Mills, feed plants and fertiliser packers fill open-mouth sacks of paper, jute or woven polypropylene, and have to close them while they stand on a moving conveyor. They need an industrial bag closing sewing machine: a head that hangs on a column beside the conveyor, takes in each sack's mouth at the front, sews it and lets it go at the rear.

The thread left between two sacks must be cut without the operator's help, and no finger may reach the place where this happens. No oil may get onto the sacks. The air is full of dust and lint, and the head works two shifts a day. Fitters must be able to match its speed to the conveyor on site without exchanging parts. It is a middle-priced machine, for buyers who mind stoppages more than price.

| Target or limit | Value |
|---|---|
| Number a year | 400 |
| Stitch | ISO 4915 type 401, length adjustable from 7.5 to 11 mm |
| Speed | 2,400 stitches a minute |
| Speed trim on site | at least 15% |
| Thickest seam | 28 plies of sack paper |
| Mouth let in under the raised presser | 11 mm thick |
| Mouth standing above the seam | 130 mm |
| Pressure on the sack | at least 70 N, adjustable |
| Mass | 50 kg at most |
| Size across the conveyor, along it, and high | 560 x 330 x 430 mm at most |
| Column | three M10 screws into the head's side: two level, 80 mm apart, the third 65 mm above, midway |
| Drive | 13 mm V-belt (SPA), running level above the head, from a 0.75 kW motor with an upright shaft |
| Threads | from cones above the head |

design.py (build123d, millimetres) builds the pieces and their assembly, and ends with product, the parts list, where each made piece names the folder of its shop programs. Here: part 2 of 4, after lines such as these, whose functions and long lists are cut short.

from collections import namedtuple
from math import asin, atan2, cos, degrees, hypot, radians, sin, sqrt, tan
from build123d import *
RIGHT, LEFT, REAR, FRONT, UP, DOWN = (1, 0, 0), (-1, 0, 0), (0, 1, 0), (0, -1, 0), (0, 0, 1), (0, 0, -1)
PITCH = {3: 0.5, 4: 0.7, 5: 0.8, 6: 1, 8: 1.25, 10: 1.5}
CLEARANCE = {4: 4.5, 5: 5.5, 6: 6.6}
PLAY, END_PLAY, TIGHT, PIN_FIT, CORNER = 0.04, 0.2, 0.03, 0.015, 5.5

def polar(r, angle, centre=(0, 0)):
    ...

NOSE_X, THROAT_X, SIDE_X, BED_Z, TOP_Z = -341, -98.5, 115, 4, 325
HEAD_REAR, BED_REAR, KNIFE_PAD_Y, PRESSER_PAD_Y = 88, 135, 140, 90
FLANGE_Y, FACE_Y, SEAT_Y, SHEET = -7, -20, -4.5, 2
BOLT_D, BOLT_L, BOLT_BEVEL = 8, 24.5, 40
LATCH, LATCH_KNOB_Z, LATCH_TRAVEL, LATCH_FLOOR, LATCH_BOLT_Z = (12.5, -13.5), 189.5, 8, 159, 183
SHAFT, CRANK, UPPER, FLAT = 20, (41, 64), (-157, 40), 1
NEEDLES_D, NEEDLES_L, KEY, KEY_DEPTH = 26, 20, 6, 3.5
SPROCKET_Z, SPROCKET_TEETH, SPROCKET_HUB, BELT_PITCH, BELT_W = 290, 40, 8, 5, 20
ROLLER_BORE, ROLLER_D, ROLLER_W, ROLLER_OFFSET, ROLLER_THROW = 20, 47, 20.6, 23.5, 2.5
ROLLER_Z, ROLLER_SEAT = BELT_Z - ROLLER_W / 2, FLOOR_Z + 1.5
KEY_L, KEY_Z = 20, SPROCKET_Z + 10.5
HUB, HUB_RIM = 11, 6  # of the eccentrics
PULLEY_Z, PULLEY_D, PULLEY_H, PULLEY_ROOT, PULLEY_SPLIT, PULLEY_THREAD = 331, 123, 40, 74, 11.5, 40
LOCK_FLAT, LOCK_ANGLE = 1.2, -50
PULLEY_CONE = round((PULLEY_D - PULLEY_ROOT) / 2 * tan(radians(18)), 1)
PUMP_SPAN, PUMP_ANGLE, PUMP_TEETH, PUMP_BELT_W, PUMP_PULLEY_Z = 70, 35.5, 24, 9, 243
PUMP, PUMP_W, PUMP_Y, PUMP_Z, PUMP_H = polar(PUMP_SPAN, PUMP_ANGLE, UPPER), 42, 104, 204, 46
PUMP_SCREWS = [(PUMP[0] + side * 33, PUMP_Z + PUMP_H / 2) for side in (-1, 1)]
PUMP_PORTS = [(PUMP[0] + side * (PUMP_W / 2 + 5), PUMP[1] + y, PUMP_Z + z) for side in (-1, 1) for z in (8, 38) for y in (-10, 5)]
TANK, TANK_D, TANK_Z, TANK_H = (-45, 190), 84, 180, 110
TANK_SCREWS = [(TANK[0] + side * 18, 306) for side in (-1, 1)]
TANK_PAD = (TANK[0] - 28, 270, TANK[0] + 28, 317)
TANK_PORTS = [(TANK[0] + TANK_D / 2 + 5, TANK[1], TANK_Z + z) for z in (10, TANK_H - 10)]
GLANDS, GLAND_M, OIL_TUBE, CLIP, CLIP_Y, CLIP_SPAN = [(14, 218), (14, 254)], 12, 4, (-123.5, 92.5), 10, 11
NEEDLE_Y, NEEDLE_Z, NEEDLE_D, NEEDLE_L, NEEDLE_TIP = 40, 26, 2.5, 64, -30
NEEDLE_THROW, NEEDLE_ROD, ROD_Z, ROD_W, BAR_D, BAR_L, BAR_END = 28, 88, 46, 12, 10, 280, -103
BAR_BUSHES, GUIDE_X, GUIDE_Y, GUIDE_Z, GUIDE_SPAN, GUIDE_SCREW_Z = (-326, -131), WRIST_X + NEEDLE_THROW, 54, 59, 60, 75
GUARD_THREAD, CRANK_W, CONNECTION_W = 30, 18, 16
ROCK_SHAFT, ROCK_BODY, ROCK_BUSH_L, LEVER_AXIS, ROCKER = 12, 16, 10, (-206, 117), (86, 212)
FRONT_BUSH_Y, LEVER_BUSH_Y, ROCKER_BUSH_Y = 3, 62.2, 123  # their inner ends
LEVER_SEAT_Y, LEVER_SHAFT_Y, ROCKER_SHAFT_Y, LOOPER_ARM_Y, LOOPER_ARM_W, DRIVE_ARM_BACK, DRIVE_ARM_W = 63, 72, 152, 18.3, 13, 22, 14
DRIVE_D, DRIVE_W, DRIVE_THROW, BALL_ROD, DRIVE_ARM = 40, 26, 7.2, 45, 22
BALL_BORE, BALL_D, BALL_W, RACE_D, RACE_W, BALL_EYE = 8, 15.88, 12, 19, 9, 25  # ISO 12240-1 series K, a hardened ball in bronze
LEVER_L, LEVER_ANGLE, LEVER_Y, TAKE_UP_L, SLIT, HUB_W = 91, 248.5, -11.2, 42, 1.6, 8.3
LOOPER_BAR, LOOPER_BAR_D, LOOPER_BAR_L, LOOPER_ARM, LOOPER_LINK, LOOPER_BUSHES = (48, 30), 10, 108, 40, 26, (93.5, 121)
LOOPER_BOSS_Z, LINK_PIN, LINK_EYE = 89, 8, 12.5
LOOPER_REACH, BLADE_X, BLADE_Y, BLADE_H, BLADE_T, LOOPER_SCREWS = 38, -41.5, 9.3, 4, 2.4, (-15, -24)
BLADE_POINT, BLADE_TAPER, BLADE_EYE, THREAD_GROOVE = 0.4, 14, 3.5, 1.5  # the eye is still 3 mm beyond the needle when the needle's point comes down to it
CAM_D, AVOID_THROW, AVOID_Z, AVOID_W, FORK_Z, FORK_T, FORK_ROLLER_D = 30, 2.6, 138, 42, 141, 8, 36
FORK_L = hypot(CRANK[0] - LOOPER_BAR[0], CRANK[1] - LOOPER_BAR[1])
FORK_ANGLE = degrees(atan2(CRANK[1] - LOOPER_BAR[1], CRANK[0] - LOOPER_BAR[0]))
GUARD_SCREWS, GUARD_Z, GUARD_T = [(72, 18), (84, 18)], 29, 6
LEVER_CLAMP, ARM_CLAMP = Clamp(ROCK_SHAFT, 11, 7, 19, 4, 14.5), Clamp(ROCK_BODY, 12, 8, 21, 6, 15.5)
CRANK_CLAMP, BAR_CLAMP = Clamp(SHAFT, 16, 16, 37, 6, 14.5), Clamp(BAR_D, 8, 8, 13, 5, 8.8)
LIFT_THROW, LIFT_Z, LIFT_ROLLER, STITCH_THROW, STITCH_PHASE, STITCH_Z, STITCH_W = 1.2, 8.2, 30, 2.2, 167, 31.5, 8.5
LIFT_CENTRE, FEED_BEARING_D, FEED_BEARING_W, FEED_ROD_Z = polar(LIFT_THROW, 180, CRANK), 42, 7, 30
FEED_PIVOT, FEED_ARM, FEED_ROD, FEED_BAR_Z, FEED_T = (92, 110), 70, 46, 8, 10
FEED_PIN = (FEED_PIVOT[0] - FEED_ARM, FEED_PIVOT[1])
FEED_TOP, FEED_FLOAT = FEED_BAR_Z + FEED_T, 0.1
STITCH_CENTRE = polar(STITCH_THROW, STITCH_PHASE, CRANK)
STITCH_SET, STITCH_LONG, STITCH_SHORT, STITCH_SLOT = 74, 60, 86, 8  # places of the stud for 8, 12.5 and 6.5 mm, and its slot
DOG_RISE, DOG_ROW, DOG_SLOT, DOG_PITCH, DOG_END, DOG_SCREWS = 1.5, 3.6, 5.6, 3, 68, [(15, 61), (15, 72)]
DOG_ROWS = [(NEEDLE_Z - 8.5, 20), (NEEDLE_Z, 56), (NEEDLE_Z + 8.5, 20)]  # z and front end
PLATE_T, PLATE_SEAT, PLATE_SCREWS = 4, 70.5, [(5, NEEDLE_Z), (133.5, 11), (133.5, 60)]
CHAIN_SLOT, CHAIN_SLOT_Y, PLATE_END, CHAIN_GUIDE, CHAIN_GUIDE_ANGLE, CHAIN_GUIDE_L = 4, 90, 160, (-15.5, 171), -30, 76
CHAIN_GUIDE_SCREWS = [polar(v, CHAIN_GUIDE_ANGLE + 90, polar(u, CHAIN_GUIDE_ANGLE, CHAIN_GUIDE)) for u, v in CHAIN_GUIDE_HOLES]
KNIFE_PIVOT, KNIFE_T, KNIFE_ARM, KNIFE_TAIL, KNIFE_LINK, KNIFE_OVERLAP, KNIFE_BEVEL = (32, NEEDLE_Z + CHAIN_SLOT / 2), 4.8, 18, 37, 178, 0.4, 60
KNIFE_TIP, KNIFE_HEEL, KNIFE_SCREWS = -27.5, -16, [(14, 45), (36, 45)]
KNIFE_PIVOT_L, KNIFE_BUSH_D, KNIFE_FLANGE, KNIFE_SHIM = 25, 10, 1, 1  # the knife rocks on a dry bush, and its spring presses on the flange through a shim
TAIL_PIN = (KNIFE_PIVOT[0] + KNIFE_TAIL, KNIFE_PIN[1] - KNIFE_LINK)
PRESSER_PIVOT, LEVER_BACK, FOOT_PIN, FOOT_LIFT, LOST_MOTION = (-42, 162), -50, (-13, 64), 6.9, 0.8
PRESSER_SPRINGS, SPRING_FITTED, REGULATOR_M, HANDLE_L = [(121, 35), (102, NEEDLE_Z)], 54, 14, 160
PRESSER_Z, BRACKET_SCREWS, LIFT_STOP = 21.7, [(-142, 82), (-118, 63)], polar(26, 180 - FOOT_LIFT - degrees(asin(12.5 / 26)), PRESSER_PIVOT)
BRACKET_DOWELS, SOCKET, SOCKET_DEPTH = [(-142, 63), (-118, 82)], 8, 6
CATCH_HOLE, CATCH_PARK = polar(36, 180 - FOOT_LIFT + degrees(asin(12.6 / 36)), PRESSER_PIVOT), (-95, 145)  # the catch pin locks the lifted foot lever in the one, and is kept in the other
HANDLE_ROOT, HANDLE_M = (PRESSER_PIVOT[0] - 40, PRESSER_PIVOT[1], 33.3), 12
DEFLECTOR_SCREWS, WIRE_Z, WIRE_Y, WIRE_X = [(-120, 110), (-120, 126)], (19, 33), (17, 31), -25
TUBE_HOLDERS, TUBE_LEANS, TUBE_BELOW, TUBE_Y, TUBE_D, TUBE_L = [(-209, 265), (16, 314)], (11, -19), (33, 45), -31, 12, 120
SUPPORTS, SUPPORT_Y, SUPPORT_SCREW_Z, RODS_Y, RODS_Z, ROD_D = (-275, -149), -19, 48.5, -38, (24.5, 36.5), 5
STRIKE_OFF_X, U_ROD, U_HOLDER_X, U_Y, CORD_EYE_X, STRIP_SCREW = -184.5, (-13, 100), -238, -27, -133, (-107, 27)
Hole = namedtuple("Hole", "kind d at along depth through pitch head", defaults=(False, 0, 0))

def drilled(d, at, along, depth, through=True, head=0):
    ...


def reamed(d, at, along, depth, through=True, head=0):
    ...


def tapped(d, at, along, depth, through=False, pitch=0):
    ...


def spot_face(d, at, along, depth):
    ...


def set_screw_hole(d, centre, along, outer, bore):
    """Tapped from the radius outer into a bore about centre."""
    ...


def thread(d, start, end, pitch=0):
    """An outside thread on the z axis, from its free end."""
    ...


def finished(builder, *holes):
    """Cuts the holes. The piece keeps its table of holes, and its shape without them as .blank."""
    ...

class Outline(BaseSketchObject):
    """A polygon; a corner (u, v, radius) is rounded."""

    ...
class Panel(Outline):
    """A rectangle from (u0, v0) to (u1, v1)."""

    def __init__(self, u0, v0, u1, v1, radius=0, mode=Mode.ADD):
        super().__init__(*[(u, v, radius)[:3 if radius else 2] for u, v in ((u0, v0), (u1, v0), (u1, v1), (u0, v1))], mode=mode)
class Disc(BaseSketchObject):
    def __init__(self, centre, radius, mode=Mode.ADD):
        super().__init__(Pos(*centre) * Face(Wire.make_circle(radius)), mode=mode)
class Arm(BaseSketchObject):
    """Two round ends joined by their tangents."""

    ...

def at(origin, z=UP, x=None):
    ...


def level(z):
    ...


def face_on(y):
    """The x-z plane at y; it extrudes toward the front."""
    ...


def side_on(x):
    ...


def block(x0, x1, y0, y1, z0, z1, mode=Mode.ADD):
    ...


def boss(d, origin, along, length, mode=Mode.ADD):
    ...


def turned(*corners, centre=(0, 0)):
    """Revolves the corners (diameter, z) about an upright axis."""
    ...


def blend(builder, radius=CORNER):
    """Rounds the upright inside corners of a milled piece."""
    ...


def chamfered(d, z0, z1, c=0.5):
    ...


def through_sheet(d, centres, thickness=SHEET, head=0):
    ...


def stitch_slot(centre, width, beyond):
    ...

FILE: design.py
def make_pulley():
    neck = PULLEY_THREAD - 3
    with BuildPart() as p:
        turned((0, 0), (PULLEY_D - 2, 0), (PULLEY_D, 1), (PULLEY_D, PULLEY_SPLIT - PULLEY_CONE), (PULLEY_ROOT, PULLEY_SPLIT), (neck, PULLEY_SPLIT), (neck, 23),
               (PULLEY_THREAD, 24.5), (PULLEY_THREAD, PULLEY_H - 1.2), (PULLEY_THREAD - 2.4, PULLEY_H), (0, PULLEY_H))
        as_turned = p.part
        with BuildSketch(level(22.5)):  # the lock screw bears on one of two flats, every half turn
            with PolarLocations(PULLEY_THREAD / 2 - LOCK_FLAT + 2, 2, start_angle=LOCK_ANGLE - 90):
                Rectangle(4, 20)
        extrude(amount=20, mode=Mode.SUBTRACT)
        part = finished(p, reamed(SHAFT, (0, 0, PULLEY_H), DOWN, PULLEY_H), *[set_screw_hole(8, (0, 0, 17), way, neck / 2, SHAFT) for way in (REAR, RIGHT)], thread(PULLEY_THREAD, PULLEY_H, 24.5, 1.5))
    part.blank = as_turned
    return part


def make_pulley_half():
    height = PULLEY_H - PULLEY_SPLIT
    with BuildPart() as p:
        turned((0, 0), (PULLEY_ROOT, 0), (PULLEY_D, PULLEY_CONE), (PULLEY_D, PULLEY_CONE + 2), (62, PULLEY_CONE + 3.5), (62, height - 1), (60, height), (0, height))
        return finished(p, Hole("tap", PULLEY_THREAD, (0, 0, height), DOWN, height, True, 1.5), set_screw_hole(8, (0, 0, height - 9), REAR, 31, PULLEY_THREAD))


ROLLER_STUD_H, ROLLER_SINK = ROLLER_Z + ROLLER_W - ROLLER_SEAT, 7


def make_roller_stud():  # turned about its screw with a pin spanner, it tightens the belt
    base, seat, top = ROLLER_Z - ROLLER_SEAT, ROLLER_BORE + 0.01, ROLLER_STUD_H
    with BuildPart() as p:
        turned((0, 0), *chamfered(25, 0, base), (seat, base), *chamfered(seat, base, top)[2:], (0, top))
        return finished(p, spot_face(10.5, (ROLLER_THROW, 0, top), DOWN, ROLLER_SINK), drilled(6.6, (ROLLER_THROW, 0, top - ROLLER_SINK), DOWN, top - ROLLER_SINK),
                        *[drilled(3, (-3.5, y, top), DOWN, 5, False) for y in (-5.8, 5.8)])


def eccentric(d, width, throw, phase, fit=-PLAY, shoulder=0):
    """A ground journal, or a bearing's seat and shoulder, with a hub above it"""
    length = width - shoulder
    with BuildPart() as p:
        centre = polar(throw, phase)
        step = [(d + 3, length), (d + 3, width)] if shoulder else []
        turned((0, 0), *chamfered(d + fit, 0, length)[:2], (d + fit, length), *step, *chamfered(d + HUB_RIM, width, width + HUB), (0, width + HUB), centre=centre)
        outer = sqrt(((d + HUB_RIM) / 2) ** 2 - centre[0] ** 2) - centre[1]
        part = finished(p, reamed(SHAFT, (0, 0, width + HUB), DOWN, width + HUB), set_screw_hole(6, (0, 0, width + HUB / 2), REAR, outer + 0.6, SHAFT))
    part.centre, part.journal = centre, (d + fit, length)
    return part


def make_drive_eccentric():
    return eccentric(DRIVE_D, DRIVE_W, DRIVE_THROW, 0)


def make_avoid_eccentric():
    return eccentric(CAM_D, AVOID_W, AVOID_THROW, FORK_ANGLE + 180)


def make_stitch_eccentric():
    return eccentric(CAM_D, STITCH_W, STITCH_THROW, STITCH_PHASE, 0.01, STITCH_W - FEED_BEARING_W)


# ---------------------------------------------------------------- needle drive

def lug(c):
    """Draws the hub of a clamp, with its lug toward -x."""
    Circle(c.radius)
    Outline((0, c.half), (-c.reach, c.half, 1), (-c.reach, -c.half, 1), (0, -c.half))


def clamped(builder, c, width, *holes, side=1):
    """Bores a hub about z and slits it toward -x; the screw's head lies on that side of the lug."""
    whole, jaw, way = builder.part, c.half - SLIT / 2, (0, -side, 0)
    block(-c.reach - 1, 0, -SLIT / 2, SLIT / 2, 0, 2 * width, mode=Mode.SUBTRACT)
    part = finished(builder, reamed(c.bore, (0, 0, width), DOWN, width), drilled(CLEARANCE[c.screw], (-c.at, side * c.half, width / 2), way, c.half, False),
                    tapped(c.screw, (-c.at, -side * SLIT / 2, width / 2), way, jaw, True), *holes)
    part.blank, part.clamp, part.screw = whole, c, at((-c.at, side * c.half, width / 2), (0, side, 0))
    return part


def make_needle_crank():  # clamped on a plain shaft: needle and looper are timed here
    c, neck = CRANK_CLAMP, 25
    with BuildPart() as p:
        with BuildSketch():  # counterweight
            Circle(c.reach)
            Panel(-40, -40, -neck, 40, mode=Mode.INTERSECT)
        extrude(amount=CRANK_W + 7)
        with BuildSketch():
            half = [(0, c.half), (-neck, c.half, CORNER), (-neck, c.half + 7), (-neck - 2, c.half + 7)]
            Outline(*half, *[(x, -y, *r) for x, y, *r in reversed(half)])
            Arm((0, 0), c.radius, (NEEDLE_THROW, 0), 9)
        extrude(amount=CRANK_W)
        return clamped(p, c, CRANK_W, reamed(10 - TIGHT, (NEEDLE_THROW, 0, CRANK_W), DOWN, CRANK_W))


def make_crank_pin():
    with BuildPart() as p:
        turned((0, -3.2), *chamfered(16, -3.2, -END_PLAY), (10, -END_PLAY), *chamfered(10, 0, 30)[2:], (0, 30))
        return finished(p)

def make_needle_rod():
    with BuildPart() as p:
        with BuildSketch(level(3)):
            Arm((0, 0), 7, (NEEDLE_ROD, 0), 5.5)
        extrude(amount=ROD_W - 6)
        boss(22, (0, 0, 0), UP, ROD_W)
        boss(18, (NEEDLE_ROD, 0, 0), UP, ROD_W)
        blend(p)
        return finished(p, reamed(14 - TIGHT, (0, 0, ROD_W), DOWN, ROD_W), reamed(10, (NEEDLE_ROD, 0, ROD_W), DOWN, ROD_W))  # HK1012 needle bearing


CONNECTION_TOP = ROD_Z - END_PLAY - NEEDLE_Z

def make_bar_connection():
    with BuildPart() as p:
        with BuildSketch():
            Panel(-BAR_CLAMP.reach, -BAR_CLAMP.half, CONNECTION_TOP, BAR_CLAMP.half, 1)
        extrude(amount=CONNECTION_W)
        return clamped(p, BAR_CLAMP, CONNECTION_W, reamed(10, (CONNECTION_TOP, 0, CONNECTION_W / 2), LEFT, 10.2, False))


WRIST_STEPS = [(10 + TIGHT, -10, -END_PLAY), (10 - PLAY, -END_PLAY, GUIDE_Z - ROD_Z - 0.6), (8 + TIGHT, GUIDE_Z - ROD_Z - 0.6, GUIDE_Z - ROD_Z + 7)]


def make_wrist_pin():  # tight in the connection and the slide block, free in the rod
    tight, (d, start, end), tip = WRIST_STEPS
    with BuildPart() as p:
        turned((0, tight[1]), *chamfered(*tight)[:2], (tight[0], start), (d, start), (d, end), (tip[0], end), *chamfered(*tip)[2:], (0, tip[2]))
        return finished(p)


def make_slide_block():
    with BuildPart() as p:
        with BuildSketch():
            RectangleRounded(18, 16 - END_PLAY, 1)
        extrude(amount=7.6)
        return finished(p, reamed(8, (0, 0, 7.6), DOWN, 7.6))


def make_slide_guide():
    width, high = 2 * (GUIDE_Y - NEEDLE_Y), GUIDE_SCREW_Z - GUIDE_Z
    with BuildPart() as p:
        block(-39, 39, -width / 2, width / 2, 0, high + 7)
        block(-39, 39, -8, 8, 0, 8, mode=Mode.SUBTRACT)
        return finished(p, *[drilled(6.6, (s * GUIDE_SPAN / 2, -width / 2, high), REAR, width) for s in (-1, 1)], drilled(OIL_TUBE + 0.1, (0, 0, high + 7), DOWN, high - 1))  # it holds the end of an oil tube


def make_needle_bar():
    with BuildPart() as p:
        turned((0, -BAR_L), *chamfered(BAR_D - PLAY, -BAR_L, 0), (0, 0))
        return finished(p, tapped(6, (0, 0, 0), DOWN, 12))


HEAD_FLATS, HEAD_FLATS_Z = 10, 10


def make_needle_head():
    with BuildPart() as p:
        turned((0, -16), (4.4, -16), (6, -15.2), (6, -2.5), (4.6, -1.8), (4.6, 0), *chamfered(12, 0, 16), (0, 16))
        as_turned = p.part
        for side in (-1, 1):  # spanner flats
            block(*sorted((side * HEAD_FLATS / 2, side * 7)), -7, 7, HEAD_FLATS_Z, 17, mode=Mode.SUBTRACT)
        part = finished(p, reamed(3.5, (0, 0, 16), DOWN, 13, False), set_screw_hole(3, (0, 0, 10), REAR, 6, 3.5), thread(6, -16, -2.5))
    part.blank = as_turned
    return part


def make_bar_guard():
    ribs = [c for z0, z1 in ((0, 2.5), (6, 12), (17.5, 24.5)) for c in ((33, z0), *chamfered(42, z0, z1, 0.8), (33, z1))][1:]
    with BuildPart() as p:
        turned((0, -10), (GUARD_THREAD - 2.4, -10), (GUARD_THREAD, -8.8), (GUARD_THREAD, -3), (27.5, -3), (27.5, 0), *ribs, (33, 30.5), *chamfered(42, 30.5, 51, 1.5), (0, 51))
        for side in (-1, 1):  # spanner flats
            block(-15, 15, *sorted((side * 19, side * 25)), 30.5, 51, mode=Mode.SUBTRACT)
        return finished(p, drilled(14, (0, 0, -10), UP, 55, False), thread(GUARD_THREAD, -10, -3, 1.5))


# ---------------------------------------------------------------- thread lever and looper

def make_ball_rod():
    with BuildPart() as p:
        boss(DRIVE_D + 10, (0, 0, -8), UP, 16)
        with BuildSketch(face_on(RACE_W / 2)):
            Outline((22, -8), (22, 8), (BALL_ROD, 8), (BALL_ROD, -8))
            Disc((BALL_ROD, 0), BALL_EYE / 2)
        extrude(amount=RACE_W)
        return finished(p, Hole("bore", DRIVE_D, (0, 0, 8), DOWN, 16, True), reamed(RACE_D - TIGHT, (BALL_ROD, -RACE_W / 2, 0), REAR, RACE_W),  # GE8-PB spherical bearing
                        drilled(3, (0, -DRIVE_D / 2 - 5, 0), REAR, 5.5), drilled(2.5, (BALL_ROD, 0, BALL_EYE / 2), DOWN, 3.3))  # oil holes of strap and ball, on the unloaded sides


def make_drive_arm():
    with BuildPart() as p:
        with BuildSketch():
            lug(ARM_CLAMP)
            Arm((0, 0), ARM_CLAMP.radius, (DRIVE_ARM, 0), 7)
        extrude(amount=DRIVE_ARM_W)
        blend(p, 3.5)
        boss(BALL_BORE + 4, (DRIVE_ARM, 0, DRIVE_ARM_W), UP, 2)
        return clamped(p, ARM_CLAMP, DRIVE_ARM_W, tapped(BALL_BORE, (DRIVE_ARM, 0, DRIVE_ARM_W + 2), DOWN, DRIVE_ARM_W + 2, True))


def rock_shaft(rear, bush, front):
    """A shaft from y = rear to y = front; the shoulders of its thick middle lie between its two bushes."""
    journal, start, end, length = ROCK_SHAFT - PLAY, rear - bush + END_PLAY, rear - FRONT_BUSH_Y - END_PLAY, rear - front
    with BuildPart() as p:
        turned((0, 0), *chamfered(journal, 0, start)[:2], (journal, start), *chamfered(ROCK_BODY, start, end, 0.3), (journal, end), *chamfered(journal, end, length)[2:], (0, length))
        part = finished(p)
    part.steps = [(journal, 0, start), (ROCK_BODY, start, end), (journal, end, length)]
    return part


def make_lever_shaft():
    return rock_shaft(LEVER_SHAFT_Y, LEVER_BUSH_Y, FACE_Y - 3)


def make_rocker_shaft():
    return rock_shaft(ROCKER_SHAFT_Y, ROCKER_BUSH_Y, FACE_Y)


def make_thread_lever():
    with BuildPart() as p:
        with BuildSketch():
            Outline((0, -7), (LEVER_L - 1.5, -3.5), (LEVER_L - 1.5, 3.5), (0, 7))
        extrude(amount=6)
        with BuildSketch():
            Panel(LEVER_L - 1.5, -3.5, LEVER_L + 3.5, 3.5)
        extrude(amount=19)
        with BuildSketch():
            lug(LEVER_CLAMP)
        extrude(amount=HUB_W)
        blend(p, 3.5)
        return clamped(p, LEVER_CLAMP, HUB_W, drilled(3, (LEVER_L + 3.5, 0, 15), LEFT, 5, head=4.5), side=-1)


def make_take_up_lever():
    with BuildPart() as p:
        with BuildSketch():
            Arm((0, 0), 7, (TAKE_UP_L, 0), 4)
        extrude(amount=4)
        with BuildSketch():
            lug(LEVER_CLAMP)
        extrude(amount=HUB_W)
        blend(p, 3.5)
        return clamped(p, LEVER_CLAMP, HUB_W, drilled(3, (TAKE_UP_L, 0, 4), DOWN, 4, head=4.5))


def make_looper_arm():
    with BuildPart() as p:
        with BuildSketch():
            lug(ARM_CLAMP)
            Outline((0, 0), (-12, 0), (-12, ARM_CLAMP.half), (-7, ARM_CLAMP.half, 3.5), (-7, 14), (0, 14))
            Arm((0, 0), 7, (0, LOOPER_ARM), 7)
        extrude(amount=LOOPER_ARM_W)
        blend(p, 3.5)
        return clamped(p, ARM_CLAMP, LOOPER_ARM_W, reamed(LINK_PIN, (0, LOOPER_ARM, LOOPER_ARM_W), DOWN, LOOPER_ARM_W))


LINK_STEPS = [(LINK_PIN + 0.02, -LOOPER_ARM_W, 0), (LINK_PIN - PLAY, 0, LINK_EYE + END_PLAY)]


def make_link_pin():  # tight in the looper arm, free in the link
    tight, free = LINK_STEPS
    with BuildPart() as p:
        turned((0, tight[1]), *chamfered(*tight)[:2], (tight[0], 0), (free[0], 0), *chamfered(*free)[2:], (0, free[2]))
        return finished(p)


def make_looper_link():  # its long eye reaches into the plane of the rod end
    with BuildPart() as p:
        with BuildSketch():
            Arm((0, 0), 7, (LOOPER_LINK, 0), 6)
        extrude(amount=6)
        boss(14, (0, 0, 0), DOWN, LINK_EYE - 6)
        boss(9, (LOOPER_LINK, 0, 0), DOWN, 1)
        return finished(p, reamed(LINK_PIN, (0, 0, 6), DOWN, LINK_EYE), tapped(6, (LOOPER_LINK, 0, 6), DOWN, 7, True), drilled(2.5, (-7, 0, 0), RIGHT, 3.3))  # and an oil hole


def make_looper_bar():
    with BuildPart() as p:
        turned((0, 0), *chamfered(LOOPER_BAR_D - PLAY, 0, LOOPER_BAR_L), (0, LOOPER_BAR_L))
        return finished(p, tapped(6, (0, 0, LOOPER_BAR_L), DOWN, 16))


def make_looper_fork():
    jaw, tip = FORK_ROLLER_D / 2, FORK_L + 8
    back = FORK_L - jaw - AVOID_THROW - 0.6
    with BuildPart() as p:
        with BuildSketch():
            half = [(-11, 9, 5), (3, 9, 6), (back + 1, jaw + 5, 10), (tip, jaw + 4, 2), (tip, jaw), (back, jaw, 16)]
            Outline(*half, *[(x, -y, *r) for x, y, *r in reversed(half)])
        extrude(amount=FORK_T)
        return finished(p, reamed(LOOPER_BAR_D, (0, 0, FORK_T), DOWN, FORK_T), set_screw_hole(5, (0, 0, FORK_T / 2), RIGHT, 11, LOOPER_BAR_D))


def make_fork_roller():  # it lies in the fork, and slides along the eccentric with it
    seat, flange, top = FORK_ROLLER_D - PLAY, FORK_ROLLER_D + 5, FORK_T + 0.1
    with BuildPart() as p:
        turned((0, -2.1), (flange, -2.1), (flange, -0.1), (seat, -0.1), (seat, top), (flange, top), (flange, top + 2), (0, top + 2))
        return finished(p, Hole("bore", CAM_D, (0, 0, top + 2), DOWN, top + 4.1, True))


def make_looper_holder():
    with BuildPart() as p:
        with BuildSketch():
            Arm((0, 0), 8, (LOOPER_SCREWS[1], 0), 5)
        extrude(amount=8)
        boss(21, (0, 0, 0), UP, 15)
        blend(p)
        return finished(p, reamed(LOOPER_BAR_D, (0, 0, 15), DOWN, 15), *[tapped(4, (x, 0, 0), UP, 8, True) for x in LOOPER_SCREWS], set_screw_hole(5, (0, 0, 10), REAR, 10.5, LOOPER_BAR_D))


LOOPER_GROOVE = [(BLADE_X + 2.2, BLADE_Y + 0.6, z) for z in (BLADE_EYE - LOOPER_REACH, -7.5)]  # the ends of its floor


def make_looper():  # the thread comes down through the neck, and along the groove to the eye
    top, under, rear = BLADE_X, BLADE_X + BLADE_H, BLADE_Y + BLADE_T
    with BuildPart() as p:
        with BuildSketch(level(-5)):  # foot and cranked neck
            Outline((-10, -5, 3), (-10, 5, 3), (-27, 5, 3), (under + 2, rear, 2), (top, rear), (top, BLADE_Y - 2, 1), (-29, -5, 4))
        extrude(amount=5)
        with BuildSketch(face_on(rear)):
            Outline((top, -5), (top, 4.5 - LOOPER_REACH, 6), (top + 2, -LOOPER_REACH), (top + 3.2, -LOOPER_REACH), (under, 4 - LOOPER_REACH, 6), (under, -5))
        extrude(amount=BLADE_T)
        casting = p.part
        split(bisect_by=Plane((0, BLADE_Y + BLADE_POINT, -LOOPER_REACH), z_dir=(0, *polar(1, 180 - BLADE_TAPER))))  # the back is ground to the point
        (x, floor, eye), (_, _, heel) = LOOPER_GROOVE
        with BuildSketch(face_on(floor)):
            Arm((x, eye), THREAD_GROOVE / 2, (x, heel), THREAD_GROOVE / 2)
        extrude(amount=1, mode=Mode.SUBTRACT)
        part = finished(p, *[drilled(4.5, (s, 0, 0), DOWN, 5) for s in LOOPER_SCREWS], drilled(1.3, (x, BLADE_Y, eye), REAR, BLADE_T), drilled(1.8, (x, BLADE_Y - 1, 0), DOWN, 5))
    part.blank = casting
    return part


GUARD_FACE = NEEDLE_Y + 1.1
GUARD_GROOVE = [(x, GUARD_FACE + 1.2, NEEDLE_Z - GUARD_Z + GUARD_T) for x in (10, 25)]  # the ends of its floor


def make_needle_guard():  # the rims of its groove back the needle, and the thread runs free between them; fixed, not rocked by a fork of its own
    face, tip = GUARD_FACE, 12.2
    with BuildPart() as p:
        with BuildSketch():
            Outline((tip, face + 0.5), (tip + 0.8, face), (29, face, 2), (31, 30, 6), (58, 16, 6), (68, 12, 6), (90, 12, 5.5), (90, 24, 5.5), (60, 24, 6), (37, 35, 4), (34, face + 4, 5), (tip, face + 4, 1))
        extrude(amount=GUARD_T)
        as_cut = p.part
        with BuildSketch(face_on(GUARD_GROOVE[0][1])):
            Arm(GUARD_GROOVE[0][::2], THREAD_GROOVE / 2, GUARD_GROOVE[1][::2], THREAD_GROOVE / 2)
        extrude(amount=2, mode=Mode.SUBTRACT)
        part = finished(p, *through_sheet(5.5, GUARD_SCREWS, GUARD_T))
    part.blank = as_cut
    return part


# ---------------------------------------------------------------- feed

def make_feed_rocker():
    centre = (STITCH_CENTRE[0] - FEED_PIVOT[0], STITCH_CENTRE[1] - FEED_PIVOT[1])
    thick = FEED_T - 2 * FEED_FLOAT
    with BuildPart() as p:
        with BuildSketch():
            Outline((0, -10), (-26, -15, 20), (-FEED_ARM - 8, -7, 6), (-FEED_ARM - 8, 8, 6), (0, 9))
            stitch_slot(centre, STITCH_SLOT, 3)
        extrude(amount=thick)
        boss(22, (0, 0, 0), UP, thick + 10)
        blend(p)
        boss(15, (-FEED_ARM, 0, 0), UP, thick + 10)  # its two bushes keep the feed bar level
        return finished(p, reamed(12, (0, 0, thick + 10), DOWN, thick + 10), reamed(10, (-FEED_ARM, 0, thick + 10), DOWN, thick + 10))


STUD_Z, STUD_NECK, STUD_FLATS, STUD_WASHER = FEED_TOP + FEED_T - FEED_FLOAT, 8, STITCH_SLOT - 0.3, 3


def make_stitch_stud():  # the flats of its neck key it in the rocker's slot
    with BuildPart() as p:
        turned((0, -STUD_NECK), *chamfered(10, -STUD_NECK, 0)[:2], (10, 0), (14, 0), (14, 2), (8 - PLAY, 2), (8 - PLAY, 12.4), (6, 12.4), (6, 13.15), (8 - PLAY, 13.15), (8 - PLAY, 14.5), (7, 15), (0, 15))
        as_turned = p.part
        for side in (-1, 1):
            block(*sorted((side * STUD_FLATS / 2, side * 6)), -6, 6, -STUD_NECK, 0, mode=Mode.SUBTRACT)
        part = finished(p, tapped(5, (0, 0, -STUD_NECK), UP, 8.5))
    part.blank = as_turned
    return part


def make_feed_rod():
    with BuildPart() as p:
        with BuildSketch():
            Circle(FEED_BEARING_D / 2 + 4)
            Arm((10, 0), 8, (FEED_ROD, 0), 8)
        extrude(amount=FEED_T)
        blend(p)
        return finished(p, Hole("bore", FEED_BEARING_D - 0.02, (0, 0, FEED_T), DOWN, FEED_T, True), reamed(10, (FEED_ROD, 0, FEED_T), DOWN, FEED_T))  # 6806 bearing


def make_feed_bar():
    near, far, tip, back = LIFT_CENTRE[0] - LIFT_ROLLER / 2, LIFT_CENTRE[0] + LIFT_ROLLER / 2 + PLAY, CRANK[1] - 12, CRANK[1] + 22.5
    with BuildPart() as p:
        with BuildSketch():
            Outline((10, tip, 2), (near, tip), (near, back, 12), (far, back, 12), (far, tip), (far + 7, tip, 2), (far + 7, back + 7, 18), (FEED_PIN[0] + 8, back + 8, 6),
                    (FEED_PIN[0] + 8, FEED_PIN[1] + 8, 7), (FEED_PIN[0] - 8, FEED_PIN[1] + 8, 7), (10, back, 20))
        extrude(amount=FEED_T)
        return finished(p, tapped(6, (*FEED_PIN, FEED_T), DOWN, FEED_T, True), *through_sheet(4.5, DOG_SCREWS, FEED_T))


def make_feed_dog():
    root, under, bridge = 1 - DOG_RISE, 3.7 - DOG_RISE, DOG_END - 12
    with BuildPart() as p:
        for z, start in DOG_ROWS:
            teeth = [c for y in range(start, DOG_END, DOG_PITCH) for c in ((root, y), (-DOG_RISE, y + DOG_PITCH - 0.6), (-DOG_RISE, y + DOG_PITCH - 0.3))]
            with BuildSketch(level(z - DOG_ROW / 2)):
                Outline(*teeth, (root, DOG_END), (9, DOG_END), (9, bridge), *([(under, bridge - 7), (under, start)] if start < bridge else []))
            extrude(amount=DOG_ROW)
        block(PLATE_T + 0.5, 9, bridge, DOG_END, DOG_ROWS[0][0] - DOG_ROW / 2, DOG_ROWS[2][0] + DOG_ROW / 2)
        block(PLATE_T + 0.5, 20, bridge, DOG_SCREWS[1][1] + 5, FEED_TOP, FEED_TOP + 8)
        return finished(p, *[tapped(4, (*c, FEED_TOP), UP, 8, True) for c in DOG_SCREWS])


PLATE_FRONT = -3


def make_throat_plate():
    notch = [(PLATE_END, 8, 2), (PLATE_END - 10, CHAIN_SLOT / 2, 4), (CHAIN_SLOT_Y, CHAIN_SLOT / 2, 1.9)]  # V-notch and chain slot
    with BuildPart() as p:
        with BuildSketch():
            Outline((PLATE_FRONT, BED_Z, 2), (PLATE_END, BED_Z, 2), *[(y, NEEDLE_Z - z, r) for y, z, r in notch], *[(y, NEEDLE_Z + z, r) for y, z, r in notch[::-1]],
                    (PLATE_END, 42, 2), (150, 50, 2), (150, 70, 2), (93, 70, 2), (93, 85, 4), (54, 85, 4), (54, 48, 3), (PLATE_FRONT, 48, 2))
            for z, start in DOG_ROWS:
                Panel(start - 6.5, z - DOG_SLOT / 2, DOG_END + 9, z + DOG_SLOT / 2, 0.5, mode=Mode.SUBTRACT)
            Arm((NEEDLE_Y, NEEDLE_Z), 2.25, (NEEDLE_Y + 4.5, NEEDLE_Z), 2, mode=Mode.SUBTRACT)  # the loops trail back in it as the sack is fed
        extrude(amount=PLATE_T)
        with BuildSketch(Plane.XZ):  # lead-in for the sack
            Outline((PLATE_FRONT, 0), (PLATE_FRONT + 2.5, 0), (PLATE_FRONT, 2.5))
        extrude(amount=-60, mode=Mode.SUBTRACT)
        return finished(p, *[drilled(5.5, (*c, 0), UP, PLATE_T, head=11.2) for c in PLATE_SCREWS])


# ---------------------------------------------------------------- chain cutter

def bevel(a, b, z, angle):
    """Cuts the bevel of an edge from a to b: the metal lies to its left, and rises (or falls) from z."""
    way, rise = Vector(b[0] - a[0], b[1] - a[1]), KNIFE_T if angle > 0 else -KNIFE_T
    with BuildSketch(Plane((*a, z), x_dir=Vector(-way.Y, way.X), z_dir=way)) as wedge:
        Outline((0, 0), (rise / tan(radians(angle)), rise), (0, rise))
    extrude(wedge.sketch, way.length, dir=way, mode=Mode.SUBTRACT)


def moving_edge(x):
    return x, KNIFE_OVERLAP + 0.1 * (x - KNIFE_TIP)


# Each bevel runs out in a notch at the heel
FIXED_EDGE, MOVING_EDGE = [(KNIFE_TIP - 1, 0), (KNIFE_HEEL + 2, 0)], [moving_edge(KNIFE_HEEL + 2), moving_edge(KNIFE_TIP - 1)]


def make_fixed_knife():
    screws = [(x - KNIFE_PIVOT[0], z - KNIFE_PIVOT[1]) for x, z in KNIFE_SCREWS]
    with BuildPart() as p:
        with BuildSketch():
            Outline((KNIFE_TIP, 0), (KNIFE_HEEL, 0), (KNIFE_HEEL, 5, 1.9), (KNIFE_HEEL + 4, 5, 1.9), (KNIFE_HEEL + 4, -11, 3), (13, -11, 5), (13, 25, 5), (KNIFE_TIP, 25, 2))
        extrude(amount=KNIFE_T)
        bevel(*FIXED_EDGE, 0, KNIFE_BEVEL)
        return finished(p, reamed(8, (0, 0, KNIFE_T), DOWN, KNIFE_T), *[drilled(4.5, (*c, 0), UP, KNIFE_T, head=9) for c in screws])

def make_moving_knife():
    tail = (TAIL_PIN[0] - KNIFE_PIVOT[0], TAIL_PIN[1] - KNIFE_PIVOT[1])
    with BuildPart() as p:
        with BuildSketch():
            Outline(moving_edge(KNIFE_TIP), (KNIFE_TIP, -6, 2), (0, -12, 20), (tail[0] + 7, tail[1] - 6, 5), (tail[0] + 7, tail[1] + 6, 5), (KNIFE_HEEL + 4, 11, 6),
                    (KNIFE_HEEL + 4, -3, 1.9), (KNIFE_HEEL, -3, 1.9), moving_edge(KNIFE_HEEL))
        extrude(amount=KNIFE_T)
        bevel(*MOVING_EDGE, KNIFE_T, -KNIFE_BEVEL)
        return finished(p, reamed(KNIFE_BUSH_D, (0, 0, 0), UP, KNIFE_T, head=12), reamed(7, (*tail, KNIFE_T), DOWN, KNIFE_T))


def make_knife_arm():  # turned on its shaft, it sets the overlap of the knives
    with BuildPart() as p:
        with BuildSketch():
            Arm((0, 0), 9, (KNIFE_ARM, 0), 6)
        extrude(amount=5.4)
        boss(24, (0, 0, 0), UP, 10)
        blend(p)
        return finished(p, reamed(ROCK_SHAFT, (0, 0, 10), DOWN, 10), reamed(7, (KNIFE_ARM, 0, 5.4), DOWN, 5.4), set_screw_hole(6, (0, 0, 5), RIGHT, 12, ROCK_SHAFT))


def make_knife_link():
    with BuildPart() as p:
        with BuildSketch():
            Arm((0, 0), 4.5, (KNIFE_LINK, 0), 4.5)
        extrude(amount=4)
        return finished(p, *[tapped(4, (x, 0, 4), DOWN, 4, True) for x in (0, KNIFE_LINK)])


# ---------------------------------------------------------------- presser

BRACKET_Z, BRACKET_T, BRACKET_BACK, REGULATOR_X, REGULATOR_END = 44, 11, -132, LEVER_BACK - SPRING_FITTED, -52


def make_presser_bracket():  # set to the needle, then dowelled to the housing
    with BuildPart() as p:
        with BuildSketch(level(BRACKET_Z)):
            Outline((-150, PRESSER_PAD_Y), (-108, PRESSER_PAD_Y), (-108, 112, 10), (-24, 155, 12), (-46, 186, 10), (-74, 186, 8), (BRACKET_BACK, 133, 4), (BRACKET_BACK, 99, 3), (-150, 99))
        extrude(amount=BRACKET_T)
        with BuildSketch(level(BRACKET_Z + BRACKET_T)):
            Panel(-150, PRESSER_PAD_Y, -108, 99)
        extrude(amount=35)
        with BuildSketch(side_on(BRACKET_BACK)):
            Outline((PRESSER_PAD_Y, BRACKET_Z), (PRESSER_PAD_Y, 14, 3), (112, 14, 8), (133, 26, 6), (133, BRACKET_Z))
        extrude(amount=18)
        boss(20, (*PRESSER_PIVOT, PRESSER_Z + 20), UP, 3)
        return finished(p, *[drilled(6.6, (x, 99, z), FRONT, 9) for x, z in BRACKET_SCREWS], *[reamed(6 - PIN_FIT, (x, 99, z), FRONT, 9) for x, z in BRACKET_DOWELS],
                        tapped(8, (*PRESSER_PIVOT, PRESSER_Z + 20), UP, BRACKET_Z - PRESSER_Z - 9, True), reamed(8 - PIN_FIT, (*LIFT_STOP, BRACKET_Z), UP, BRACKET_T),
                        *[tapped(5, (*c, BRACKET_Z + BRACKET_T), DOWN, BRACKET_T, True) for c in CHAIN_GUIDE_SCREWS],
                        *[tapped(REGULATOR_M, (BRACKET_BACK, *c), RIGHT, 18, True, 1.5) for c in PRESSER_SPRINGS],
                        *[reamed(8, (*c, BRACKET_Z), UP, BRACKET_T) for c in (CATCH_HOLE, CATCH_PARK)])


def make_regulator():  # turned with a hexagon key
    end = REGULATOR_END
    with BuildPart() as p:
        turned((0, end), *chamfered(17, end, -38), (11.5, -38), (11.5, -35), (REGULATOR_M, -35), (REGULATOR_M, -1.2), (REGULATOR_M - 2.4, 0), (8.5, 0), (8.5, 29), (6.5, 30), (0, 30))
        as_turned = p.part
        drive_recess(end + SOCKET_DEPTH, SOCKET_DEPTH, "socket", SOCKET)
        part = finished(p, drilled(SOCKET, (0, 0, end), UP, SOCKET_DEPTH + 2, False), thread(REGULATOR_M, 0, -35, 1.5))
    part.blank = as_turned
    return part


def spring_seat(y):
    """The back of a presser lever, with the tang that centres its spring."""
    return [(LEVER_BACK, y - 2), (LEVER_BACK - 5, y - 1.5), (LEVER_BACK - 5, y + 1.5), (LEVER_BACK, y + 2)]


def make_foot_lever():  # its end stands back over the heel, so that the lifted foot can lie level
    x, y = PRESSER_PIVOT
    with BuildPart() as p:
        with BuildSketch(level(31)):
            Outline((x + 8, y), (x + 8, 96, 20), (-6, FOOT_PIN[1] + 10), (-5.2, FOOT_PIN[1] - 9), (-20, FOOT_PIN[1] - 9, 6), (LEVER_BACK + 5, 90, 20), (LEVER_BACK + 5, 110, 3), (LEVER_BACK, 113, 2), *spring_seat(PRESSER_SPRINGS[0][0]), (LEVER_BACK, y))
        extrude(amount=8)
        boss(12, (*FOOT_PIN, 15), UP, 16)
        boss(20, (x, y, 30.1), UP, 11.4)
        block(x - 16, x, y - 7, y + 7, 30.1, 41.5)
        block(HANDLE_ROOT[0], x - 14, y - 8.5, y + 8.5, 25, 41.5)
        return finished(p, reamed(10, (x, y, 41.5), DOWN, 11.4), reamed(6, (*FOOT_PIN, 39), DOWN, 24), tapped(HANDLE_M, HANDLE_ROOT, RIGHT, 19, pitch=1.25))


def make_chaining_lever():  # its shoe is the chaining section, in one piece
    x, y = PRESSER_PIVOT
    back, nose = FOOT_PIN[0] - 6 - LOST_MOTION, NEEDLE_Y + 5.5
    # The shoe has a lead-in of 30 degrees; behind its nose it is cut back for the needle head
    shoe = [(-5.5, 67), (-2.5, 67), (-DOG_RISE, 64), (-DOG_RISE, nose + 4 / tan(radians(30)), 4), (-DOG_RISE - 4, nose, 0.5), (-6.8, nose, 0.5), (-10.5, 50.5, 2)]
    with BuildPart() as p:
        with BuildSketch():
            Outline((x + 9, y + 10, 8), (x + 9, 96, 20), (back, 72, 10), (back, 57, 6), (-5.5, 57, 1), *shoe,
                    (-33, 50.5, 8), (LEVER_BACK, 88, 20), *spring_seat(PRESSER_SPRINGS[1][0]), (LEVER_BACK, 110, 2), (LEVER_BACK + 5, 113, 3), (LEVER_BACK + 5, 135, 20),
                    (x - 9, y - 10, 20), (x - 9, y + 10, 8))
        extrude(amount=8)
        return finished(p, reamed(10, (x, y, 8), DOWN, 8))


SOLE = [(-DOG_RISE, 84), (-DOG_RISE, 31, 20), (-13, 10), (-15.5, 11.5), (-4.5, 31.5, 17), (-4.5, 84)]


def make_presser_foot():
    with BuildPart() as p:
        with BuildSketch(level(7)):
            Outline(*SOLE)
        extrude(amount=38)
        with BuildSketch(side_on(-20)):  # pointed toe
            Outline((5, 18), (5, 34), (20, 45), (90, 45), (90, 7), (20, 7))
        extrude(amount=20, mode=Mode.INTERSECT)
        for z0, z1 in ((5, 14.7), (39.3, 44.5)):
            with BuildSketch(level(z0)):
                Outline((-4, 44), (-20, 52, 4), (-20, 74, 5), (-4, 82))
            extrude(amount=z1 - z0)
        with BuildSketch(side_on(-6)):  # room for needle and chaining section
            Outline((35.5, NEEDLE_Z - 2.5, 2), (44.5, NEEDLE_Z - 2.5), (44.5, NEEDLE_Z - 4.4), (90, NEEDLE_Z - 4.4), (90, NEEDLE_Z + 4.4), (44.5, NEEDLE_Z + 4.4), (44.5, NEEDLE_Z + 2.5), (35.5, NEEDLE_Z + 2.5, 2))
        extrude(amount=7, mode=Mode.SUBTRACT)
        for z in WIRE_Z:
            boss(6, (-16, WIRE_Y[0], z), RIGHT, 5)
            boss(6, (-9.5, WIRE_Y[1], z), RIGHT, 6)
        return finished(p, reamed(6, (*FOOT_PIN, 44.5), DOWN, 5.2), tapped(5, (*FOOT_PIN, 14.7), DOWN, 9.7, True),
                        *[drilled(3.4, (x, y, z), RIGHT, 4, False) for z in WIRE_Z for x, y in zip((-16, -9.5), WIRE_Y)])


def wire(d, radius, *points):
    with BuildPart() as p:
        with BuildLine() as path:
            FilletPolyline(*points, radius=radius)
        with BuildSketch(Plane(path.line @ 0, z_dir=path.line % 0)):
            Circle(d / 2)
        sweep(path=path.line)
        part = finished(p)
    part.wire = d, radius, points
    return part


def make_finger_guard():
    return wire(3, 5, (-12, WIRE_Y[0]), (WIRE_X, WIRE_Y[0]), (WIRE_X, WIRE_Y[1]), (-5.5, WIRE_Y[1]))


def make_lift_handle():  # light, so that the foot follows the dog at full speed
    with BuildPart() as p:
        turned((0, -17), (10, -17), (HANDLE_M, -16), (HANDLE_M, -2.5), (10.2, -2.5), (10.2, 0), (14, 0), (14, HANDLE_L),
               *[(d, HANDLE_L + z) for d, z in ((6.2, 0), (6.2, 2.5), (8, 2.5), (8, 12), (6, 13), (0, 13))])
        return finished(p, thread(HANDLE_M, -17, -2.5, 1.25), thread(8, HANDLE_L + 13, HANDLE_L + 2.5))


# ---------------------------------------------------------------- thread tension and guides

DISC_Z, DISC_T, KNOB_Z = 1.5, 2, 14.7


def make_tension_post():
    with BuildPart() as p:
        turned((0, -14), *chamfered(7.9, -14, 0.5)[:3], (16, 0), (16, DISC_Z), (5, DISC_Z), (5, 20.3), (3.6, 21), (0, 21))
        return finished(p, thread(5, 21, 11))


def make_tension_disc():
    with BuildPart() as p:
        turned((0, 0), (35, 0), (35, 1), (24, DISC_T), (0, DISC_T))
        return finished(p, drilled(5.2, (0, 0, DISC_T), DOWN, DISC_T))


def make_ferrule():
    with BuildPart() as p:
        turned((0, 0), (25, 0), (25, 2), (23, 4), (23, 9.5), (21, 10.5), (0, 10.5))
        return finished(p, spot_face(19, (0, 0, 10.5), DOWN, 9.3), drilled(5.2, (0, 0, 1.2), DOWN, 1.2))


def make_tension_knob():
    with BuildPart() as p:
        turned((0, 0), *chamfered(18, 0, 12.5, 0.8), (0, 12.5))
        return finished(p, tapped(5, (0, 0, 0), UP, 9.1))


def make_thread_tube():
    with BuildPart() as p:
        with BuildSketch():
            Circle(TUBE_D / 2)
            Circle(TUBE_D / 2 - 2.5, mode=Mode.SUBTRACT)
        extrude(amount=TUBE_L)
        return finished(p)


def make_tube_holder():
    with BuildPart() as p:
        boss(19, (0, 0, -4), UP, 8)
        boss(7.8, (0, 6, 0), REAR, FACE_Y + 14 - TUBE_Y - 6)
        return finished(p, drilled(TUBE_D + 0.1, (0, 0, 4), DOWN, 8), set_screw_hole(3, (0, 0, 0), REAR, 9.5, TUBE_D + 0.1))


def make_rod_support():
    front = -45
    with BuildPart() as p:
        with BuildSketch(side_on(-6)):
            Outline((SUPPORT_Y, 18), (front, 18), (front, 42), (SUPPORT_Y - 5, 42), (SUPPORT_Y - 5, 54), (SUPPORT_Y, 54))
        extrude(amount=12)
        return finished(p, drilled(4.5, (0, SUPPORT_Y - 5, SUPPORT_SCREW_Z), REAR, 5), *[drilled(ROD_D + 0.1, (-6, RODS_Y, z), RIGHT, 12) for z in RODS_Z],
                        *[set_screw_hole(4, (0, RODS_Y, z), REAR, RODS_Y - front, ROD_D + 0.1) for z in RODS_Z])


def pin(d, length):
    with BuildPart() as p:
        turned((0, 0), *chamfered(d, 0, length, 0.3), (0, length))
        return finished(p)


def make_long_rod():
    return pin(ROD_D, SUPPORTS[1] - SUPPORTS[0] + 12)


def make_short_rod():
    return pin(ROD_D, 93)


def make_eyelet_rod():
    return pin(5.9, 58)


STRIKE_OFF_PINS = [(6, -2, RODS_Z[1] + 2), (3, 12, 18.5)]  # diameter, x, z


def make_strike_off_block():
    with BuildPart() as p:
        block(-16, 16, -46, -31, 15.5, 47.5)
        return finished(p, drilled(ROD_D + 0.1, (-16, RODS_Y, RODS_Z[0]), RIGHT, 32), drilled(ROD_D + 0.1, (-16, RODS_Y, RODS_Z[1]), RIGHT, 5, False),
                        *[reamed(d + fit, (x, -46, z), REAR, 15) for (d, x, z), fit in zip(STRIKE_OFF_PINS, (PLAY, -PIN_FIT))], set_screw_hole(4, (2, RODS_Y, RODS_Z[0]), REAR, 8, ROD_D + 0.1),
                        set_screw_hole(4, (STRIKE_OFF_PINS[0][1], RODS_Y, STRIKE_OFF_PINS[0][2]), DOWN, 9, 6))


def make_eyelet_holder():
    y, z = U_ROD
    with BuildPart() as p:
        block(-5, 5, -32, -8, z - 6, z + 7)
        return finished(p, drilled(6, (-5, y, z), RIGHT, 10), drilled(3.1, (-5, U_Y, z), RIGHT, 10), set_screw_hole(4, (0, y, z), DOWN, 7, 6), set_screw_hole(3, (0, U_Y, z), DOWN, 7, 3.1))


def make_u_eyelet():
    return wire(3, 5, (-248, 0), (-208, 0), (-208, -10.5), (-245, -10.5))


def make_cord_eyelet():
    with BuildPart() as p:
        Torus(6, 2.5)
        boss(ROD_D, (-6, 0, 0), LEFT, CORD_EYE_X - SUPPORTS[1] - 1)
        return finished(p)


def make_latch_bolt():  # its bevel rides under the cover as the door shuts
    with BuildPart() as p:
        boss(BOLT_D, (0, 0, 0), UP, 2 * BOLT_L)
        split(bisect_by=Plane((0, 0, BOLT_L), z_dir=(0, *polar(1, 90 - BOLT_BEVEL))), keep=Keep.BOTTOM)
        return finished(p, tapped(4, (0, -BOLT_D / 2, LATCH_KNOB_Z - LATCH_BOLT_Z), REAR, BOLT_D, True))


# Coil springs: wire, outside diameter, active coils, free and fitted length
COILS = {"Presser spring": (2.2, 14, 16, 75, SPRING_FITTED), "Tension spring": (1, 11, 3, 11.5, KNOB_Z - DISC_Z - 2 * DISC_T - 1.2),
         "Knife spring": (1.6, 12.6, 4, 21, KNIFE_PIVOT_L - 2 * KNIFE_T - KNIFE_FLANGE - KNIFE_SHIM), "Latch spring": (0.6, 7.4, 11, 34, LATCH_BOLT_Z - LATCH_FLOOR)}


def make_spring(name):
    d, outer, _, _, fitted = COILS[name]
    return ring(outer - 2 * d, outer, fitted)


# ---------------------------------------------------------------- bought parts

def ring(bore, outside, length):
    with BuildPart() as p:
        turned((bore, 0), (outside, 0), (outside, length), (bore, length))
    return p.part


def make_knife_pivot_bush():  # ISO 3547 flanged bush 8 x 10 x 5.5
    with BuildPart() as p:
        turned((8, -4.5), (KNIFE_BUSH_D, -4.5), (KNIFE_BUSH_D, 0), (15, 0), (15, KNIFE_FLANGE), (8, KNIFE_FLANGE))
    return p.part


def drive_recess(z, depth, kind, size):
    with BuildSketch(level(z)) as recess:
        if kind == "socket":
            RegularPolygon(size / 2, 6, major_radius=False)
        else:
            Rectangle(size * (1.1 if kind == "cross" else 2.2), size / 4)
        if kind == "cross":
            Rectangle(size / 4, size * 1.1)
    extrude(recess.sketch, -depth, mode=Mode.SUBTRACT)


def make_screw(standard, d, length):
    heads = {"ISO4762": ([(1.5 * d + 1, 0), (1.5 * d + 1, 0.9 * d), (1.35 * d + 1, d), (0, d)], "socket", 0.8 * d),
             "ISO7045": ([(2 * d, 0), (2 * d, 0.35 * d), (1.7 * d, 0.62 * d), (1.2 * d, 0.77 * d), (0, 0.77 * d)], "cross", d),
             "ISO1580": ([(2 * d, 0), (2 * d, 0.35 * d), (1.6 * d, 0.6 * d), (0, 0.6 * d)], "slot", d),
             "ISO10642": ([(2.24 * d, 0), (0, 0)], "socket", 0.6 * d), "ISO4026": ([(0, 0)], "socket", d / 2)}
    head, recess, size = heads[standard]
    with BuildPart() as p:
        turned((0, -length), (0.78 * d, -length), (d, 0.11 * d - length), (d, -0.62 * d if standard == "ISO10642" else 0), *head)
        drive_recess(head[-1][1], 0.4 * d, recess, size)
    return p.part


# ISO 7379 shoulder screws: thread, its length, head, its height, neck, its length, socket, its depth
SHOULDER_SCREWS = {5: (4, 8, 9, 4, 3, 2, 2.5, 2), 6: (5, 9.5, 10, 4.5, 3.86, 2.4, 3, 2.4), 8: (6, 11, 13, 5.5, 4.58, 2.6, 4, 3.3), 10: (8, 13, 16, 7, 6.25, 2.8, 5, 4.2)}


def make_shoulder_screw(d, length):  # its shoulder is ground to f9
    m, reach, head, high, neck, neck_l, socket, deep = SHOULDER_SCREWS[d]
    relief = length - (1 if d < 6 else 2)
    with BuildPart() as p:
        turned((0, -reach), *chamfered(m, -reach, 0, 0.6 * PITCH[m])[:2], (m, -neck_l), (neck, -neck_l), (neck, 0), *chamfered(d - PLAY, 0, 1, 0.03 * d)[:2], (d - PLAY, relief), (0.94 * d, relief),
               (0.94 * d, length), (head, length), *chamfered(head, length, length + high, 0.04 * head)[2:], (0, length + high))
        drive_recess(length + high, deep, "socket", socket)
    return p.part


def make_nut(d):
    with BuildPart() as p:
        with BuildSketch():
            RegularPolygon({4: 7, 6: 10}[d] / 2, 6, major_radius=False)
            Circle(d / 2, mode=Mode.SUBTRACT)
        extrude(amount=d / 2)
    return p.part


def make_key():  # DIN 6885 A 6 x 6 x 20
    with BuildPart() as p:
        with BuildSketch():
            SlotOverall(KEY_L, KEY)
        extrude(amount=KEY)
        chamfer(p.edges().filter_by(Plane.XY), 0.3)
    return p.part


def make_oil_pump():
    (left, z), (right, _) = PUMP_SCREWS
    with BuildPart() as p:
        block(PUMP[0] - PUMP_W / 2, PUMP[0] + PUMP_W / 2, PUMP[1] - PUMP_W / 2, PUMP_Y - 1, PUMP_Z, PUMP_Z + PUMP_H)
        with BuildSketch(face_on(PUMP_Y)):
            Arm((left, z), 8, (right, z), 8)
        extrude(amount=5)
        for port in PUMP_PORTS:
            boss(9, port, RIGHT if port[0] < PUMP[0] else LEFT, 5)
        boss(10, (*PUMP, PUMP_Z + 5), UP, PUMP_H, Mode.SUBTRACT)
        return finished(p, *[drilled(6.6, (x, PUMP_Y - 5, z), REAR, 5) for x, z in PUMP_SCREWS])


def make_pump_rotor():
    with BuildPart() as p:
        toothed_wheel(PUMP_TEETH, PUMP_BELT_W)
        boss(10, (0, 0, PUMP_Z + 5 - PUMP_PULLEY_Z), UP, PUMP_H + 2)
    return p.part


def make_pump_pulley():
    with BuildPart() as p:
        toothed_wheel(PUMP_TEETH, PUMP_BELT_W)
        boss(32, (0, 0, 0), UP, SPROCKET_HUB)
        return finished(p, drilled(SHAFT, (0, 0, 0), UP, 30), set_screw_hole(5, (0, 0, SPROCKET_HUB / 2), REAR, 16, SHAFT))


def make_pump_belt():  # HTD 5M-260-9; its teeth are left off
    r = PUMP_TEETH * BELT_PITCH / radians(360)
    with BuildPart() as p:
        with BuildSketch():
            Arm((0, 0), r + 1.17, (PUMP_SPAN, 0), r + 1.17)
            Arm((0, 0), r - 0.57, (PUMP_SPAN, 0), r - 0.57, mode=Mode.SUBTRACT)
        extrude(amount=PUMP_BELT_W)
    return p.part


def make_oil_tank():
    top = TANK_Z + TANK_H
    with BuildPart() as p:
        turned((0, TANK_Z), *chamfered(TANK_D, TANK_Z, top, 3), (34, top), *chamfered(34, top, top + 8, 1)[2:], (0, top + 8), centre=TANK)
        with BuildSketch(face_on(KNIFE_PAD_Y + 4)):
            Panel(TANK_PAD[0] + 2, TANK_PAD[1] + 2, TANK_PAD[2] - 2, TANK_PAD[3] - 2, 4)
        extrude(amount=4)
        block(TANK[0] - 15, TANK[0] + 15, KNIFE_PAD_Y + 4, TANK[1], top - 17, top - 3)
        for port in TANK_PORTS:
            boss(9, port, LEFT, 8)
        return finished(p, *[drilled(6.6, (x, KNIFE_PAD_Y + 4, z), FRONT, 4) for x, z in TANK_SCREWS])


def make_gland():
    with BuildPart() as p:
        turned((0, -8), (GLAND_M, -8), (GLAND_M, 5.5), (16.8, 5.5), (16.8, 16), (12, 22), (0, 22))
        with BuildSketch():
            RegularPolygon(7.5, 6, major_radius=False)
        extrude(amount=3.5)
        boss(6, (0, 0, -8), UP, 30, Mode.SUBTRACT)
    return p.part


def make_breather():
    with BuildPart() as p:
        turned((0, -8), (GLAND_M, -8), (GLAND_M, 0), (15, 0), (15, 9), (12, 11), (0, 11))
        with BuildSketch():
            RegularPolygon(8.5, 6, major_radius=False)
        extrude(amount=6)
        boss(7, (0, 0, -8), UP, 17, Mode.SUBTRACT)
        boss(2, (-8, 0, 7.5), RIGHT, 16, Mode.SUBTRACT)  # the air enters under its cap
    return p.part

def make_tube_clip():
    with BuildPart() as p:
        block(-9.5, 9.5, -4, 4, 0, OIL_TUBE + 1)
        for x in (-CLIP_SPAN / 2, CLIP_SPAN / 2):
            block(x - OIL_TUBE / 2, x + OIL_TUBE / 2, -4, 4, 0, OIL_TUBE, mode=Mode.SUBTRACT)
        return finished(p, drilled(4.5, (0, 0, 0), UP, OIL_TUBE + 1))

def make_looper_eye():
    with BuildPart() as p:
        turned((0, -6), (4, -6), (4, 0), (6, 0), (6, 1.5), (0, 1.5))
        boss(7, (0, -1.5, 4.2), REAR, 3)
        boss(3, (0, -1.5, 4.2), REAR, 3, Mode.SUBTRACT)
    return p.part
